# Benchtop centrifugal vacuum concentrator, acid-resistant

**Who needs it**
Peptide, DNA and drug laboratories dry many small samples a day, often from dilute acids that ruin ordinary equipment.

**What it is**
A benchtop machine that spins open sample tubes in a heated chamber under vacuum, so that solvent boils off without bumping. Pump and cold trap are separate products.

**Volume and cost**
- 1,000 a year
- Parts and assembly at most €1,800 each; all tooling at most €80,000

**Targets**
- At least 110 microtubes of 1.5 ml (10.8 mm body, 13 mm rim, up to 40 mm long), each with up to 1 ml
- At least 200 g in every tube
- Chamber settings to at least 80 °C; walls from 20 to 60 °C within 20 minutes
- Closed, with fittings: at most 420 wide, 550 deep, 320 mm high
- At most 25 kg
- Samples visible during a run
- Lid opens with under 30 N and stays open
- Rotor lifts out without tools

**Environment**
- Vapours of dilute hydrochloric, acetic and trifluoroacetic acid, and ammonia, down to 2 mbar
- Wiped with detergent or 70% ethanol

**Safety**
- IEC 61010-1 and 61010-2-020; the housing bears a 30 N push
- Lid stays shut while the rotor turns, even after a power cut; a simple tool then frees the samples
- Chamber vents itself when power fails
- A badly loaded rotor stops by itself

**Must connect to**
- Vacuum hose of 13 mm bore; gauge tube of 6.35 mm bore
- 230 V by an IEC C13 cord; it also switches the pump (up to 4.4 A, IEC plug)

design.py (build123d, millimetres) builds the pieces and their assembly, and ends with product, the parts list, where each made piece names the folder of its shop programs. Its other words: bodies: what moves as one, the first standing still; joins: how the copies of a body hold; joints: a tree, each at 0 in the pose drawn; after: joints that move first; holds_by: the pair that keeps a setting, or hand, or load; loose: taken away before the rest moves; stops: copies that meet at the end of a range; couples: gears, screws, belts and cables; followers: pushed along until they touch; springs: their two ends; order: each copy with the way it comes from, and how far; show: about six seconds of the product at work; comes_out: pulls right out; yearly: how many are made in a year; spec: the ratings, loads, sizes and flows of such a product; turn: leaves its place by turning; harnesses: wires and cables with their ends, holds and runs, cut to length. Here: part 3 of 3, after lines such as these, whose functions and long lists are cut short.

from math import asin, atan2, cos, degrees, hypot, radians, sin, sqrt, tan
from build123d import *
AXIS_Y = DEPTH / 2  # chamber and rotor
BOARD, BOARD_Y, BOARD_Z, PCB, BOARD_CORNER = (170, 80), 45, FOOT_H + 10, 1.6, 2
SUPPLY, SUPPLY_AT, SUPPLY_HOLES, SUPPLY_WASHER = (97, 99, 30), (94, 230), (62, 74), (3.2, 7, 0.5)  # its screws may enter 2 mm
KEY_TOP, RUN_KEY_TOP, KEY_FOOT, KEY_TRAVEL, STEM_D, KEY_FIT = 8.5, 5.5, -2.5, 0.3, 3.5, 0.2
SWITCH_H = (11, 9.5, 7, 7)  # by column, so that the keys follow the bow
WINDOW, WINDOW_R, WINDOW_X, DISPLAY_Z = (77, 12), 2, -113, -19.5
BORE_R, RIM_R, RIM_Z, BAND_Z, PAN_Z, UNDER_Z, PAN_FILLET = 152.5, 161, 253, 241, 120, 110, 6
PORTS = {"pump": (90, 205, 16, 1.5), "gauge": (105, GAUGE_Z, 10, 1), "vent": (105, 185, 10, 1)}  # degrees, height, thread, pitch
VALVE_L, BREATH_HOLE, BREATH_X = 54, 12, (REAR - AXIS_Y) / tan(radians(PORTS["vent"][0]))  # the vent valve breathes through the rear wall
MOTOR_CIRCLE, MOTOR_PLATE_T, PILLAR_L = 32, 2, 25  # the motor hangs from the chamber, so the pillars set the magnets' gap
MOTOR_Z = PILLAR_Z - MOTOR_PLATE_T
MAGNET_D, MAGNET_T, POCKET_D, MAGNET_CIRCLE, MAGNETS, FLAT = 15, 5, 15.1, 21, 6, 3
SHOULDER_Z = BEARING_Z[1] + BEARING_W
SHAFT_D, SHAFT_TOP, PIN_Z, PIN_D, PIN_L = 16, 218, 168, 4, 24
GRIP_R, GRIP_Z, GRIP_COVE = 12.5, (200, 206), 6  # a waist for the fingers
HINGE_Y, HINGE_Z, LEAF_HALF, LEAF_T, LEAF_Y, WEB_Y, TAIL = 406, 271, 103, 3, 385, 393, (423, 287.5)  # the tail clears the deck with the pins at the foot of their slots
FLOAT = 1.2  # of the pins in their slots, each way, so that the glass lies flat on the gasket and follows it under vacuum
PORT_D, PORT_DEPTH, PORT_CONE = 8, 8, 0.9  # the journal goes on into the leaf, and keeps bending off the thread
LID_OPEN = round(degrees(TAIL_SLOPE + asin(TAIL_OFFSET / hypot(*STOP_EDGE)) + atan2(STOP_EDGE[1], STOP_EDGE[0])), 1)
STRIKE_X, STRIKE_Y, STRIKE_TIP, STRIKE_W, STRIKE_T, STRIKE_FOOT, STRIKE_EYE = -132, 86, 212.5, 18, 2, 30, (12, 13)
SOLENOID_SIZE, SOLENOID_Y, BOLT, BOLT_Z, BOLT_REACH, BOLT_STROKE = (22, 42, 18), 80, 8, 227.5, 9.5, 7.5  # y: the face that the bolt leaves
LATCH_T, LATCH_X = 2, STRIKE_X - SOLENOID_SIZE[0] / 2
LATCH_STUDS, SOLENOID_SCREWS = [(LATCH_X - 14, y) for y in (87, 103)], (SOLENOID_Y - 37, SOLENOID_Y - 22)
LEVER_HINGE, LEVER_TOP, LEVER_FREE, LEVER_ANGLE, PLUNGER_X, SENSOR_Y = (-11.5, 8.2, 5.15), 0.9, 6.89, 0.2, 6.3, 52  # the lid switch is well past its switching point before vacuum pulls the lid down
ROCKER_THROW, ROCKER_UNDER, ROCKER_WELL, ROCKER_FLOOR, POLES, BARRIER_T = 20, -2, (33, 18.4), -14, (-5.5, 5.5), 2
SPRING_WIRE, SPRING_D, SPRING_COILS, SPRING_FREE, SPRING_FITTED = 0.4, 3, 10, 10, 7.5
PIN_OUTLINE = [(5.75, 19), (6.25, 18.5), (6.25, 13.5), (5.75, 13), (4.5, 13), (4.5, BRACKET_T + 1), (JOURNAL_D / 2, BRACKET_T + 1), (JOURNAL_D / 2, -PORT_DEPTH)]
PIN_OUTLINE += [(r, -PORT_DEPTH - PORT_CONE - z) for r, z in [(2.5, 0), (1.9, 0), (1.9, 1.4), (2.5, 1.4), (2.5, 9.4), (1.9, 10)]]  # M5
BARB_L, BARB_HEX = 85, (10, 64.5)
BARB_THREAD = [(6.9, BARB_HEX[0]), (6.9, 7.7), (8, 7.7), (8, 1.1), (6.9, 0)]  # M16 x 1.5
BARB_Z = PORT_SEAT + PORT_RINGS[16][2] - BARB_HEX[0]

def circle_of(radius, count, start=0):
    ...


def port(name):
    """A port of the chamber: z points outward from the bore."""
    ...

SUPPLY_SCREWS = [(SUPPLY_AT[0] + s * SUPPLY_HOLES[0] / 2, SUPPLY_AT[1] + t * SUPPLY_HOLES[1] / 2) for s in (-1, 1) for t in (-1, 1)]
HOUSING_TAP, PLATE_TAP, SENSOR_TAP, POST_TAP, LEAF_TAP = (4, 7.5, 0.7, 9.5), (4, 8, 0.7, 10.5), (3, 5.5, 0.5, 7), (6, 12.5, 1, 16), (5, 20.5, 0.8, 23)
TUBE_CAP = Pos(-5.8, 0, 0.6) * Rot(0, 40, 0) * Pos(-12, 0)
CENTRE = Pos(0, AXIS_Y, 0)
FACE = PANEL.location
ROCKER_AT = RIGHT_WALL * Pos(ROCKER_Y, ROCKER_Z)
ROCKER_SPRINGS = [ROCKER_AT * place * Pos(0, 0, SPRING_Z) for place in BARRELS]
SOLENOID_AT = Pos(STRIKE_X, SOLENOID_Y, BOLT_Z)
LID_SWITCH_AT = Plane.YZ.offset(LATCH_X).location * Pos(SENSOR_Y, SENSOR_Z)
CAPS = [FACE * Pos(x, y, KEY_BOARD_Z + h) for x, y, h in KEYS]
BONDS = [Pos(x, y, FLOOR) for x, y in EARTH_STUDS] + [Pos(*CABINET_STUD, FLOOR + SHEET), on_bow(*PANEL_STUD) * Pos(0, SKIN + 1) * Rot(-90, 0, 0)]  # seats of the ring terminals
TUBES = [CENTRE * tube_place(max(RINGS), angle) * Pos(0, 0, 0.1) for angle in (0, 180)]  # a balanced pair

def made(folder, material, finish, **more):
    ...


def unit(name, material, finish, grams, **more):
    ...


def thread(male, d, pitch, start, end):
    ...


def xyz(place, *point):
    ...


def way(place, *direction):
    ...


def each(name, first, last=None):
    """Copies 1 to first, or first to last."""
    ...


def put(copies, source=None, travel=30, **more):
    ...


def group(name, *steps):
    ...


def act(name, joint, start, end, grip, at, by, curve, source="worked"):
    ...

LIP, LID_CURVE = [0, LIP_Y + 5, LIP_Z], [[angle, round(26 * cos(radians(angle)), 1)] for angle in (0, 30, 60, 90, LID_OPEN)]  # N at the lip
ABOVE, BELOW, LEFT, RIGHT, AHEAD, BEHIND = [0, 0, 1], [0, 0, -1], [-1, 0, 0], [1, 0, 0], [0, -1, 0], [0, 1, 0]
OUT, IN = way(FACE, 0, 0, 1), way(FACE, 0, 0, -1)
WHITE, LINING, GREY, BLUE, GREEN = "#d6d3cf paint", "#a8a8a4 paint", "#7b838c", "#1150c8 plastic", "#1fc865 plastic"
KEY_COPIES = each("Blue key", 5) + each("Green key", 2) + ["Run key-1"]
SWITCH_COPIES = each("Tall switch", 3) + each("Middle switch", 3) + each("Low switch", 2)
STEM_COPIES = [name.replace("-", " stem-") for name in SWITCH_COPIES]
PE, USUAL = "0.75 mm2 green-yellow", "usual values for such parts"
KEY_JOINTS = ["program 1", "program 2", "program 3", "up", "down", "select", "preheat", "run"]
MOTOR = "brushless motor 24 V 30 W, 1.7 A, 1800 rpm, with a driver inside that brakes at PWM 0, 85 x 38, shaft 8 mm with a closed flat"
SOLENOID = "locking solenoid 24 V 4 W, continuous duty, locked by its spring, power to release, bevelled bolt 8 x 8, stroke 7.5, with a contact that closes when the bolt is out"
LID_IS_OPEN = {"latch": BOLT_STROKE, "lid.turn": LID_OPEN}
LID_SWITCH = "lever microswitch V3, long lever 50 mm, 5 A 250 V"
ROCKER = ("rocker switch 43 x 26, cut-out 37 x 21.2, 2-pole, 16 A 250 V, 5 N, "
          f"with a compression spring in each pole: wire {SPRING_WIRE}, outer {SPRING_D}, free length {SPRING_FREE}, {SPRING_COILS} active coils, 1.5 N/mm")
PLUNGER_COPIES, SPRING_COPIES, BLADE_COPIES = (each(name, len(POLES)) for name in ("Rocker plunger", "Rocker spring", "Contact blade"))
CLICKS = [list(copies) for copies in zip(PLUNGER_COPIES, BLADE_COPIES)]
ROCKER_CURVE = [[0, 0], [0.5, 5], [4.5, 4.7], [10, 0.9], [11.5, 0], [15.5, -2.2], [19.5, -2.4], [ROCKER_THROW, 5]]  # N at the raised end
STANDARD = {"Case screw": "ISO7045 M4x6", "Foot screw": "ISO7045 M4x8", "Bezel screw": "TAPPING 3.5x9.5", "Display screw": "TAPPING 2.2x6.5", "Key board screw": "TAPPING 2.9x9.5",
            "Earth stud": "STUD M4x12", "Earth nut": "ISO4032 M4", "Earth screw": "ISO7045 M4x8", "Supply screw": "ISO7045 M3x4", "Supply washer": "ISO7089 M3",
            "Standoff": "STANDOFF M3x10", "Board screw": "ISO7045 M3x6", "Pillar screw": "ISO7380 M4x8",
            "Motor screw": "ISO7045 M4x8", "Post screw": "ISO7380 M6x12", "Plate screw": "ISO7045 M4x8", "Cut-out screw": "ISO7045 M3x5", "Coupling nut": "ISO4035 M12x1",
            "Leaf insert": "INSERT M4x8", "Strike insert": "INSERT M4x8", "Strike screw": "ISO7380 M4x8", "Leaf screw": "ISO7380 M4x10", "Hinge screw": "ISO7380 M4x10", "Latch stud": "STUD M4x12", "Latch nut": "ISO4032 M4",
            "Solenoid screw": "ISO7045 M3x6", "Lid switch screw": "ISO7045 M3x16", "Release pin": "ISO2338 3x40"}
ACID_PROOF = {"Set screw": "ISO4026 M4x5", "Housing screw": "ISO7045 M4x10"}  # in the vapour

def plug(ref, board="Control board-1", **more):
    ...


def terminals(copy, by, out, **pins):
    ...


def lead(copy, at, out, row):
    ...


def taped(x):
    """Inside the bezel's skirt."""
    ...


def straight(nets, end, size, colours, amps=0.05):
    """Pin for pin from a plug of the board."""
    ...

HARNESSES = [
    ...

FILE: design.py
    {"name": "Vent hose", "after": "Hose barb-1",
     "ends": {"valve": {"on": "Vent valve-1", "by": "fitting", "at": xyz(CENTRE * port("vent"), 0, 0, VALVE_L), "out": way(port("vent"), 0, 0, 1)},
              "air": {"by": "open", "at": xyz(CENTRE * port("vent"), 0, 0, VALVE_L + 30), "out": way(port("vent"), 0, 0, -1)}},
     "runs": [["valve", 30, "air"]], "cables": [{"kind": "PFA hose", "d": 6, "from": "valve", "to": "air"}]},
    {"name": "Latch", "after": "@cover",
     "ends": {"board": plug("J9"), "coil": lead("Latch solenoid-1", xyz(SOLENOID_AT, 6, -28, -SOLENOID_SIZE[2] / 2), BELOW, BEHIND),
              "common": terminals("Lid switch-1", "spade 4.8", BELOW, COM=xyz(LID_SWITCH_AT, -9, -14, LEVER_HINGE[2])),
              "contact": terminals("Lid switch-1", "spade 4.8", BEHIND, NO=xyz(LID_SWITCH_AT, 20, -1.5, LEVER_HINGE[2]))},
     "holds": {"fork": {"at": [STRIKE_X, 58, 135], "along": ABOVE}}, "runs": [["board", 149, "fork", 90, "coil"], ["fork", 50, "common"], ["fork", 90, [-140, 92, 175], "contact"]],
     "wires": [*straight("+24V LATCH_ON +24V", "coil", "AWG24", "red orange brown", 0.17),  # the bolt's contact and the lid switch, in series, feed the motor's relay
               ["BOLT_OUT", "coil.4", "common.COM", "AWG24 white"], ["LOCKED", "contact.NO", "board.5", "AWG24 grey"]]},
    {"name": "Display", "after": "@cover",
     "ends": {"board": plug("J10"), "display": {"on": "Display-1", "by": "JST XH 4", "at": xyz(FACE, WINDOW_X + 20, 0, DISPLAY_Z - PCB - 10), "out": IN, "row": RIGHT}},
     "holds": {"clip": taped(-60)}, "runs": [["display", 75, "clip", 149, "board"]], "wires": straight("GND +5V SDA SCL", "display", "AWG26", "black red green yellow")},
    {"name": "Keys", "after": "@cover", "ends": {"board": plug("J11"), "keys": plug("J1", "Key board-1")},
     "holds": {"right": taped(45) | {"along": LEFT}, "left": taped(-40)}, "runs": [["keys", 105, "right", 95, [-35, -36, 180], "left", 149, "board"]], "wires": straight("+5V KEYS GND", "keys", "AWG26", "red white black")},
]

product = {
    "name": "Benchtop centrifugal vacuum concentrator, acid-resistant",
    "yearly": 1000,
    "pieces": {
        "Base": made("base", "steel DC01", WHITE),
        "Cabinet": made("cabinet", "steel DC01", WHITE),
        "Front panel": made("front_panel", "stainless steel 304", "brushed stainless steel"),
        "Panel clip": made("panel_clip", "stainless steel 304", "stainless steel"),
        "Panel tongue": made("panel_tongue", "stainless steel 304", "stainless steel"),
        "Stripe label": made("stripe_label", "polyester film", "#a4a4aa plastic"),
        "Name label": made("name_label", "polyester film", BLUE),
        "Warning label": made("warning_label", "polyester film", "#dcdce4 plastic"),
        "Release label": made("release_label", "polyester film", "#dcdce4 plastic"),
        "Bezel lug": made("bezel_lug", "steel DC01", WHITE),
        "Bezel": made("bezel", "PC-ABS V0", "#6c6e72 plastic"),
        "Overlay": made("overlay", "polyester film", BLUE),
        "Display window": made("display_window", "polyester film", "clear"),
        "Key board": made("key_board", "FR4", "green"),
        "Blue key": made("key", "TPU", "#4aa0f0 plastic"),  # a hard grade, which bears the stretch over the stem
        "Green key": made("key", "TPU", GREEN),
        "Run key": made("run_key", "TPU", GREEN),
        "Control board": made("control_board", "FR4", "green"),
        "Motor plate": made("motor_plate", "galvanised steel DX51D", "zinc steel"),
        "Magnet hub": made("magnet_hub", "stainless steel 430", LINING),
        "Magnet cover": made("magnet_cover", "stainless steel 316", LINING),
        "Chamber": made("chamber", "aluminium A356", LINING),
        "Post": made("post", "stainless steel 303", "stainless steel", threads=[thread(True, 6, 1, (0, 0, 1.6), (0, 0, 9))]),
        "Closure plate": made("closure_plate", "stainless steel 316", LINING),
        "Hose barb": made("hose_barb", "aluminium 6061-T6", LINING, threads=[thread(True, 16, 1.5, (0, 0, 0), (0, 0, BARB_THREAD[2][1]))]),
        "Bearing housing": made("bearing_housing", "aluminium 6061-T6", LINING),
        "Bearing spacer": made("bearing_spacer", "stainless steel 316", LINING),
        "Inner spacer": made("inner_spacer", "stainless steel 316", LINING),
        "Slinger": made("slinger", "rubber EPDM", "black rubber"),
        "Shaft": made("shaft", "nickel alloy C-22", "stainless steel"),
        "Rotor": made("rotor", "aluminium A356", "#8c8e8c paint"),
        "Lid gasket": made("gasket", "rubber EPDM", "black rubber"),
        "Lid frame": made("lid_frame", "cast polyurethane", GREY + " plastic"),
        "Lid glass": made("lid_glass", "soda-lime glass", "clear"),
        "Strike": made("strike", "stainless steel 304", "stainless steel"),
        "Hinge leaf": made("hinge_leaf", "aluminium 6063-T6", GREY + " paint", threads=[thread(False, 5, 0.8, (s * (LEAF_HALF - PORT_DEPTH - PORT_CONE), HINGE_Y, HINGE_Z), (s * (LEAF_HALF - LEAF_TAP[1]), HINGE_Y, HINGE_Z)) for s in (-1, 1)]),
        "Hinge bracket": made("hinge_bracket", "stainless steel 304", "stainless steel"),
        "Hinge pin": made("hinge_pin", "stainless steel 303", "stainless steel", threads=[thread(True, 5, 0.8, (0, 0, PIN_OUTLINE[-3][1]), (0, 0, PIN_OUTLINE[-1][1]))]),
        "Latch bracket": made("latch_bracket", "galvanised steel DX51D", "zinc steel"),
        **{name: {"bought": size} for name, size in STANDARD.items()},
        **{name: {"bought": size, "material": "nickel alloy C-22", "finish": "stainless steel"} for name, size in ACID_PROOF.items()},
        "Drive pin": unit("centre-grooved pin ISO 8742 4 x 24", "nickel alloy C-22", "stainless steel", 2.6),
        **{f"Bearing {side} ring": {"bought": "BEARING 6001", "material": "zirconia ceramic", "finish": "white"} for side in ("inner", "outer")},
        "Magnet": unit("samarium-cobalt disc magnet 15 x 5, to 250 C", "magnet SmCo", "steel", 7.4),
        "O-ring": {"bought": "ORING 73x3", "material": "rubber EPDM"},
        "Flange O-ring": {"bought": "ORING 68x1.5", "material": "rubber EPDM"},
        "Barb sealing ring": unit("flat sealing ring DIN 7603 16 x 22 x 1.5, PTFE", "PTFE", "white plastic", 0.6),
        "Port sealing ring": unit("flat sealing ring DIN 7603 10 x 14 x 1.5, PTFE", "PTFE", "white plastic", 0.25),
        "Motor pillar": unit("male-female hexagon standoff M4 x 25 + 8, 7 across flats, stainless", "stainless steel 303", "stainless steel", 8,
                             threads=[thread(False, 4, 0.7, (0, 0, 0), (0, 0, 9)), thread(True, 4, 0.7, (0, 0, PILLAR_L), (0, 0, PILLAR_L + 8))]),
        "Circlip": unit("bore circlip DIN 472 28 x 1.2, groove 29.4 x 1.3, PTFE coated", "stainless spring steel 301", LINING, 1.8),
        "Panel stud": unit("weld stud M4 x 10, ISO 13918 PT, stainless", "stainless steel 304", "stainless steel", 0.9, threads=[thread(True, 4, 0.7, (0, 0, 1), (0, 0, 9))]),
        "Earth washer": unit("toothed lock washer DIN 6797 A 4.3", "spring steel", "zinc steel", 0.13),
        "Foot": unit("damping rubber foot 20 x 10, 40 Shore A, 45 N/mm, screw hole M4, 9 kg", "rubber", "black rubber", 3),
        "Display": unit("character LCD module 1601, 16 x 1, 80 x 36, with I2C board, 5 V, lit", "glass-filled epoxy board", "#0c1446 plastic", 35),
        **{f"{size} switch{part}": unit(f"tactile switch 6 x 6 x {h}, surface mount, 2.6 N", "pa6", "black plastic", 0.2) for size, h in zip(("Tall", "Middle", "Low"), SWITCH_H) for part in ("", " stem")},
        "Power switch": unit(ROCKER, "pa66", "black plastic", 14),
        "Power rocker": unit(ROCKER, "pa66", "black plastic", 4),
        "Rocker plunger": unit(ROCKER, "pa66", "white plastic", 0.05),
        "Rocker spring": unit(ROCKER, "spring steel", "steel", 0.1),
        "Contact blade": unit(ROCKER, "brass C260", "brass", 0.4),
        "Mains inlet": unit("IEC appliance inlet C14, 10 A, with fuse, snap-in, 1.5 mm panel", "pa6", "black plastic", 17),  # fuse 5 x 20, T 8 A
        "Pump outlet": unit("IEC appliance outlet, sheet F, 10 A 250 V, snap-in, 1.5 mm panel", "pa6", "black plastic", 15),
        "Power supply": unit("switching power supply in a metal case, 230 V to 24 V 75 W, screw terminals", "aluminium", "aluminium", 250,
                             threads=[thread(False, 3, 0.5, (x - SUPPLY_AT[0], y - SUPPLY_AT[1], 0), (x - SUPPLY_AT[0], y - SUPPLY_AT[1], 2)) for x, y in SUPPLY_SCREWS]),
        "Motor": unit(MOTOR, "aluminium and copper", "aluminium", 580, threads=[thread(False, 4, 0.7, (x, y, 0), (x, y, -7)) for x, y in circle_of(MOTOR_CIRCLE, 4, 45)]),
        "Motor shaft": unit(MOTOR, "steel", "steel", 16),
        "Heater": unit("silicone heating mat 230 V 300 W, 210 x 120 ring, bonded with RTV silicone", "silicone", "#b8452c rubber", 70),
        "Thermal cut-out": unit("bimetal disc thermostat, 120 C, opens when hot, hand reset, 10 A", "phenolic", "black plastic", 6),
        "Thermistor": unit("NTC thermistor 10 k, screw-in M3, with leads", "stainless steel", "stainless steel", 3, threads=[thread(True, 3, 0.5, (0, 0, 0), (0, 0, 4.5))]),
        "Vent valve": unit("solenoid valve 2/2, open at rest, 24 V 4 W, class H coil, M10x1 to 6 mm tube, with filter, PTFE seat", "PVDF", "black plastic", 80, threads=[thread(True, 10, 1, (0, 0, 0), (0, 0, 8))]),
        "Gauge elbow": unit("swivel elbow fitting M10x1 for 6 mm tube", "PVDF", "white plastic", 8, threads=[thread(True, 10, 1, (0, 0, 0), (0, 0, 8))]),
        "Gauge coupling": unit("bulkhead quick coupling with shut-off, M12x1, for an insert for 6.35 mm bore tube", "PVDF", "white plastic", 8, threads=[thread(True, 12, 1, (0, 0, -10), (0, 0, 0))]),
        "Latch solenoid": unit(SOLENOID, "zinc steel", "zinc steel", 60, threads=[thread(False, 3, 0.5, *((LATCH_X - STRIKE_X + deep, y - SOLENOID_Y, 0) for deep in (0, 5))) for y in SOLENOID_SCREWS]),
        "Latch bolt": unit(SOLENOID, "nickel-plated steel", "steel", 17),
        "Lid switch": unit(LID_SWITCH, "pbt", "black plastic", 6.1),
        "Lid switch lever": unit(LID_SWITCH, "stainless steel 304", "stainless steel", 1),
        "Tube": unit("microtube 1.5 ml", "PP medical", "clear", 1, prop=True),
    },
    "bodies": {
        "frame": ["Base-1"],
        "lid": ["Lid frame-1", "Lid glass-1", "Hinge leaf-1", "Strike-1", *each("Strike screw", 2), *each("Strike insert", 2), *each("Leaf insert", 3), *each("Leaf screw", 3), *each("Hinge pin", 2)],
        "drive": ["Motor shaft-1", "Magnet hub-1", "Magnet cover-1", "Set screw-1", *each("Magnet", 6)],
        "spindle": ["Shaft-1", "Drive pin-1", "Inner spacer-1", "Slinger-1", "Magnet hub-2", "Magnet cover-2", "Set screw-2", *each("Magnet", 7, 12), *each("Bearing inner ring", 2)],
        "rotor": ["Rotor-1"], "tube 1": ["Tube-1"], "tube 2": ["Tube-2"],
        "bolt": ["Latch bolt-1", "Release pin-1"], "lever": ["Lid switch lever-1"], "rocker": ["Power rocker-1", *SPRING_COPIES],
        **{f"plunger {k}": [c] for k, c in enumerate(PLUNGER_COPIES, 1)},
        **{f"{name} key": [cap, stem] for name, cap, stem in zip(KEY_JOINTS, KEY_COPIES, STEM_COPIES)},
    },
    "joins": [
        *[[c, "Front panel-1", "weld"] for c in [*each("Panel clip", 3), *each("Panel tongue", 2), "Panel stud-1"]], *[[c, "Cabinet-1", "weld"] for c in each("Bezel lug", 2)],  # spot and stud welds
        *[[c, "Base-1", "press"] for c in each("Standoff", 6) + each("Earth stud", 6)], *[[c, "Cabinet-1", "press"] for c in [*each("Latch stud", 2), "Earth stud-7"]],  # clinched
        ["Mains inlet-1", "Base-1", "snap"], ["Pump outlet-1", "Base-1", "snap"], ["Power switch-1", "Cabinet-1", "snap"],
        ["Overlay-1", "Bezel-1", "glue"], ["Display window-1", "Bezel-1", "glue"], ["Heater-1", "Chamber-1", "glue"],
        ["Stripe label-1", "Front panel-1", "glue"], ["Name label-1", "Front panel-1", "glue"], *[[c, "Cabinet-1", "glue"] for c in [*each("Warning label", 2), "Release label-1"]],
        *[[c, "Key board-1", "solder"] for c in SWITCH_COPIES], *[[cap, stem, "press"] for cap, stem in zip(KEY_COPIES, STEM_COPIES)],
        *[[c, f"Magnet hub-{1 + k // MAGNETS}", "magnet"] for k, c in enumerate(each("Magnet", 2 * MAGNETS))],  # poles alternating
        *[[f"Magnet cover-{k}", f"Magnet hub-{k}", "weld"] for k in (1, 2)], ["Release pin-1", "Latch bolt-1", "press"],
        *[[c, "Shaft-1", "press"] for c in [*each("Bearing inner ring", 2), "Drive pin-1", "Slinger-1"]], ["Circlip-1", "Bearing housing-1", "snap"],
        ["Lid gasket-1", "Chamber-1", "clamp"], *[[c, "Hinge leaf-1", "glue"] for c in each("Hinge pin", 2)],  # the pins are screwed home with thread locker
        *[["Lid frame-1", c, "overmould"] for c in ["Lid glass-1", *each("Strike insert", 2), *each("Leaf insert", 3)]],  # cast round them
    ],
    "joints": [
        # The pins also sink by FLOAT once the glass has left the gasket, and the open lid then stops a degree earlier
        {"name": "lid", "type": "turn-slide", "on": "frame", "moves": "lid", "at": [0, HINGE_Y, HINGE_Z], "axis": ABOVE, "about": LEFT, "range": {"slide": [0, FLOAT], "turn": [0, LID_OPEN]}, "holds_by": "hand",
         "after": {"latch": BOLT_STROKE}},
        {"name": "motor", "type": "hinge", "on": "frame", "moves": "drive", "at": [0, AXIS_Y, MOTOR_Z], "axis": ABOVE},
        {"name": "spindle", "type": "hinge", "on": "frame", "moves": "spindle", "at": [0, AXIS_Y, SHOULDER_Z], "axis": ABOVE},
        {"name": "rotor lift", "type": "slide", "on": "spindle", "moves": "rotor", "at": [0, AXIS_Y, PIN_Z], "axis": ABOVE, "range": [0, 120], "comes_out": True, "holds_by": "hand", "after": LID_IS_OPEN},
        *[{"name": f"tube {k}", "type": "slide", "on": "rotor", "moves": f"tube {k}", "at": xyz(place), "axis": way(place, 0, 0, 1), "range": [0, 40], "loose": True, "after": LID_IS_OPEN}
          for k, place in enumerate(TUBES, 1)],
        {"name": "latch", "type": "slide", "on": "frame", "moves": "bolt", "at": xyz(SOLENOID_AT), "axis": AHEAD, "range": [0, BOLT_STROKE]},
        {"name": "lid switch", "type": "hinge", "on": "frame", "moves": "lever", "at": xyz(LID_SWITCH_AT, *LEVER_HINGE), "axis": RIGHT, "range": [0.1 - LEVER_ANGLE, LEVER_FREE - LEVER_ANGLE]},
        {"name": "power", "type": "hinge", "on": "frame", "moves": "rocker", "at": xyz(ROCKER_AT), "axis": AHEAD, "range": [0, ROCKER_THROW], "holds_by": CLICKS[0]},
        *[{"name": f"plunger {k}", "type": "slide", "on": "rocker", "moves": f"plunger {k}", "at": xyz(place), "axis": way(place, 0, 0, 1), "range": [0, 1]} for k, place in enumerate(ROCKER_SPRINGS, 1)],
        *[{"name": name, "type": "slide", "on": "frame", "moves": f"{name} key", "at": xyz(place), "axis": IN, "range": [0, KEY_TRAVEL]} for name, place in zip(KEY_JOINTS, CAPS)],
    ],
    "stops": [{"joint": "lid.turn", "at": 0, "between": ["Lid glass-1", "Lid gasket-1"]}, {"joint": "lid.turn", "at": LID_OPEN, "between": ["Hinge leaf-1", "Hinge bracket-1"]},
              {"joint": "rotor lift", "at": 0, "between": ["Rotor-1", "Drive pin-1"]}, *[{"joint": "power", "at": end, "between": ["Power rocker-1", "Power switch-1"]} for end in (0, ROCKER_THROW)]],
    "couples": [{"follows": "spindle", "drive": "motor", "ratio": 1, "between": ["Magnet hub-2", "Magnet hub-1"]}],  # no teeth: magnets drive through the closure plate, and carry 0.5 N m or more
    "followers": [{"joint": "lid switch", "between": ["Lid switch lever-1", "Strike-1"], "toward": 1}, *[{"joint": f"plunger {k}", "between": copies, "toward": -1} for k, copies in enumerate(CLICKS, 1)]],
    "springs": [{"copy": f"Rocker spring-{k}", "from": [f"plunger {k}", xyz(place)], "to": ["rocker", xyz(place, 0, 0, SPRING_FITTED)]} for k, place in enumerate(ROCKER_SPRINGS, 1)],
    "harnesses": HARNESSES,
    "order": [
        # Each earth nut is tightened on its ring terminal, and the shaft lies in a V-block while the drive pin is pressed in
        put("Base-1"), put(each("Standoff", 6) + each("Earth stud", 6), BELOW), put(each("Foot", 4), BELOW), put(each("Foot screw", 4), BELOW),
        put(["Mains inlet-1", "Pump outlet-1"], BEHIND, 45), put("Power supply-1", ABOVE, 260), put(each("Supply washer", 4), BELOW), put(each("Supply screw", 4), BELOW),
        put("Control board-1", ABOVE, 60), put(each("Board screw", 6), ABOVE), put(each("Earth washer", 6), ABOVE), put(each("Earth nut", 6), ABOVE),
        group("drive", put(["Motor-1", "Motor shaft-1"]), put("Motor plate-1", ABOVE, 40), put(each("Motor screw", 4), ABOVE),
              group("lower hub", put("Magnet hub-1"), put(each("Magnet", 6), ABOVE), put("Magnet cover-1", ABOVE)), put("@lower hub", ABOVE), put("Set screw-1", RIGHT)),
        group("spindle",
              group("shaft", put("Shaft-1"), put(["Bearing inner ring-2", "Bearing outer ring-2"], BELOW, 60), put(["Inner spacer-1", "Bearing spacer-1"], BELOW, 50),
                    put(["Bearing inner ring-1", "Bearing outer ring-1"], BELOW, 40)),
              put("Bearing housing-1"), put("@shaft", ABOVE, 60), put("Circlip-1", ABOVE, 80), put("Slinger-1", ABOVE, 70), put("Drive pin-1", RIGHT, 40),
              group("upper hub", put("Magnet hub-2"), put(each("Magnet", 7, 12), BELOW), put("Magnet cover-2", BELOW)), put("@upper hub", BELOW), put("Set screw-2", RIGHT, 50)),

        group("chamber", put("Chamber-1"), put("Heater-1", BELOW), put(["Thermal cut-out-1", "Thermistor-1"], BELOW), put(each("Cut-out screw", 2), BELOW),
              *[put(c, way(port("vent"), 0, 0, 1)) for c in (each("Port sealing ring", 2), "Gauge elbow-1", "Vent valve-1")],
              put("Flange O-ring-1", ABOVE, 150), put("@spindle", ABOVE, 170), put(each("Housing screw", 3), ABOVE, 160),
              put("O-ring-1", BELOW), put("Closure plate-1", BELOW), put(each("Plate screw", 3) + each("Motor pillar", 3), BELOW), put("@drive", BELOW, 40), put(each("Pillar screw", 3), BELOW, 50),
              put("Earth washer-9", BELOW), put("Earth screw-1", BELOW), put(each("Post", 4), BELOW)),
        put("@chamber", path=[[0, 0, 35], [0, -22, 0], [0, 0, 225]]), put(each("Post screw", 4), BELOW), put("Barb sealing ring-1", BEHIND, 70), put("Hose barb-1", BEHIND, 70),
        group("keys", put("Key board-1"), put(SWITCH_COPIES + STEM_COPIES, OUT), put(KEY_COPIES, OUT)),
        group("bezel", put("Bezel-1"), put("Display window-1", OUT), put("Overlay-1", OUT), put(["@keys", "Display-1"], IN, 50), put(each("Key board screw", 4) + each("Display screw", 4), IN)),
        group("lock", put(["Latch solenoid-1", "Latch bolt-1"]), put("Release pin-1", LEFT)),
        group("latch", put("Latch bracket-1"), put("@lock", RIGHT, 40), put(each("Solenoid screw", 2), LEFT),
              put(["Lid switch-1", "Lid switch lever-1"], RIGHT), put(each("Lid switch screw", 2), RIGHT)),
        group("cover", put("Cabinet-1"), put(each("Bezel lug", 2), OUT), put(each("Latch stud", 2), ABOVE), put("Earth stud-7", BELOW),
              put("Gauge coupling-1", LEFT), put("Coupling nut-1", RIGHT), *[put(c, path=[[0, 0, 20], [0, -80, 0]]) for c in ("Earth washer-7", "Earth nut-7")],
              put("@bezel", OUT, 60), put(each("Bezel screw", 4), path=[way(FACE, 0, 0, -110), [0, -250, 0]]), put("@latch", path=[[0, 0, -100], [0, -200, 0]]), put(each("Latch nut", 2), path=[[0, 0, -100], [0, -200, 0]])),
        put("@cover", ABOVE, 260), put(each("Case screw", 4, 11), BELOW), put(["Power switch-1", "Power rocker-1", *PLUNGER_COPIES, *SPRING_COPIES, *BLADE_COPIES], RIGHT, 40),
        put("Hinge bracket-1", ABOVE), put(each("Hinge screw", 3), ABOVE),
        group("front", put("Front panel-1"), put(each("Panel clip", 3) + each("Panel tongue", 2), BEHIND), *[put(c, way(BONDS[-1], 0, 0, 1)) for c in ("Panel stud-1", "Earth washer-8", "Earth nut-8")]),
        put("@front", AHEAD, 60), put(each("Case screw", 3), BELOW),
        put(["Stripe label-1", "Name label-1"], AHEAD), put(each("Warning label", 2), RIGHT), put("Release label-1", LEFT),
        put("Lid gasket-1", ABOVE), put("Rotor-1", ABOVE, 120), *[put(f"Tube-{k}", way(place, 0, 0, 1), 45) for k, place in enumerate(TUBES, 1)],
        group("lid", put(["Lid glass-1", *each("Strike insert", 2), *each("Leaf insert", 3)]), put("Lid frame-1", ABOVE, 40), put("Hinge leaf-1", BEHIND), put(each("Leaf screw", 3), BEHIND),
              put("Strike-1", BELOW), put(each("Strike screw", 2), BELOW, 45)),
        put("@lid", ABOVE, 70, aside={c: [0, -BOLT_STROKE, 0] for c in ("Latch bolt-1", "Release pin-1")}), put("Hinge pin-1", LEFT, 45), put("Hinge pin-2", RIGHT, 45),
    ],
    "show": [{"move": {"power": ROCKER_THROW}, "seconds": 0.3}, {"light": True, "seconds": 0.2}, {"move": {"latch": BOLT_STROKE}, "seconds": 0.15}, {"move": {"lid.turn": LID_OPEN}, "seconds": 1.2}, {"move": {"tube 1": 40}, "seconds": 0.4}, {"move": {"tube 1": 0}, "seconds": 0.4},
             {"move": {"lid.turn": 0}, "seconds": 1.1}, {"move": {"run": KEY_TRAVEL}, "seconds": 0.15}, {"move": {"run": 0, "latch": 0}, "seconds": 0.25}, {"move": {"motor": 1440}, "seconds": 2.5, "steady": True}],
    "spec": {
        "size": [373, 490, 289], "grams": 20000, "volts": 230, "watts": 350, "rpm": 1725, "rcf": 470, "range_c": [5, 100],  # the pump takes up to 4.4 A more
        "hot": {"Heater-1": 150},  # the mat's back, with the floor at 100 C
        "mates": [["Rotor-1", "tube 1.5 hole"]],
        "wetted": ["Chamber-1", "Rotor-1", "Lid glass-1", "Lid gasket-1", "Shaft-1", "Bearing housing-1", "Closure plate-1", "Hose barb-1", "O-ring-1", "Magnet hub-2", "Magnet cover-2", "Set screw-2",
                   "Flange O-ring-1", "Slinger-1", "Inner spacer-1", "Barb sealing ring-1", "Port sealing ring-1",
                   "Bearing inner ring-1", "Bearing outer ring-1", "Bearing spacer-1", "Circlip-1", "Drive pin-1", "Housing screw-1", "Vent valve-1", "Gauge elbow-1", "Gauge coupling-1"],
        "meets": ["water", "ethanol", "dilute hydrochloric acid", "dilute acetic acid", "dilute trifluoroacetic acid", "ammonia"],
        "loads": [{"in": "Chamber-1", "bar": 1}],  # vacuum: it presses from outside
        "flows": [{"of": "air", "bar": 1, "in": [0, AXIS_Y + BORE_R + 2, PORTS["pump"][1]], "out": [0, AXIS_Y + BORE_R + BARB_Z + BARB_L - 2, PORTS["pump"][1]], "bore": 8}],
        "work": [{"drive": "motor", "by": "motor", "out": "spindle", "travel": 360, "newtons": 110, "rated": 160}],  # air drag of a full rotor, bearings, and eddy currents in the plate
        "acts": [
            {"act": "hose on barb", "mate": "vacuum hose 13 mm", "hold": "Cabinet-1", "by": ["the hose's grip on three crests"], "curve": [[0, 0], [4, 35], [10, 50], [20, 65]], "source": USUAL},
            act("switch on", "power", 0, ROCKER_THROW, "Power rocker-1", xyz(ROCKER_AT, 0, 9, 9), [*SPRING_COPIES, *CLICKS], ROCKER_CURVE),
            act("lid open", "lid.turn", 0, LID_OPEN, "Lid frame-1", LIP, ["weight"], LID_CURVE),
            act("lift", "rotor lift", 0, 120, "Rotor-1", [0, AXIS_Y, GRIP_Z[1]], ["weight"], [[0, 14.5], [120, 14.5]]),
            act("tube from hole", "tube 1", 0, 40, "Tube-1", xyz(TUBES[0] * TUBE_CAP), ["weight"], [[0, 0.02], [40, 0.01]]),
            act("lid close", "lid.turn", LID_OPEN, 0, "Lid frame-1", LIP, ["weight"], [[angle, -force] for angle, force in LID_CURVE[::-1]]),
            act("key press", "run", 0, KEY_TRAVEL, "Run key-1", xyz(CAPS[7], 0, 0, RUN_KEY_TOP), ["the switch's snap dome"], [[0, 0], [0.15, 2.6], [0.25, 1.4], [KEY_TRAVEL, 4]], USUAL),
        ],
    },
}
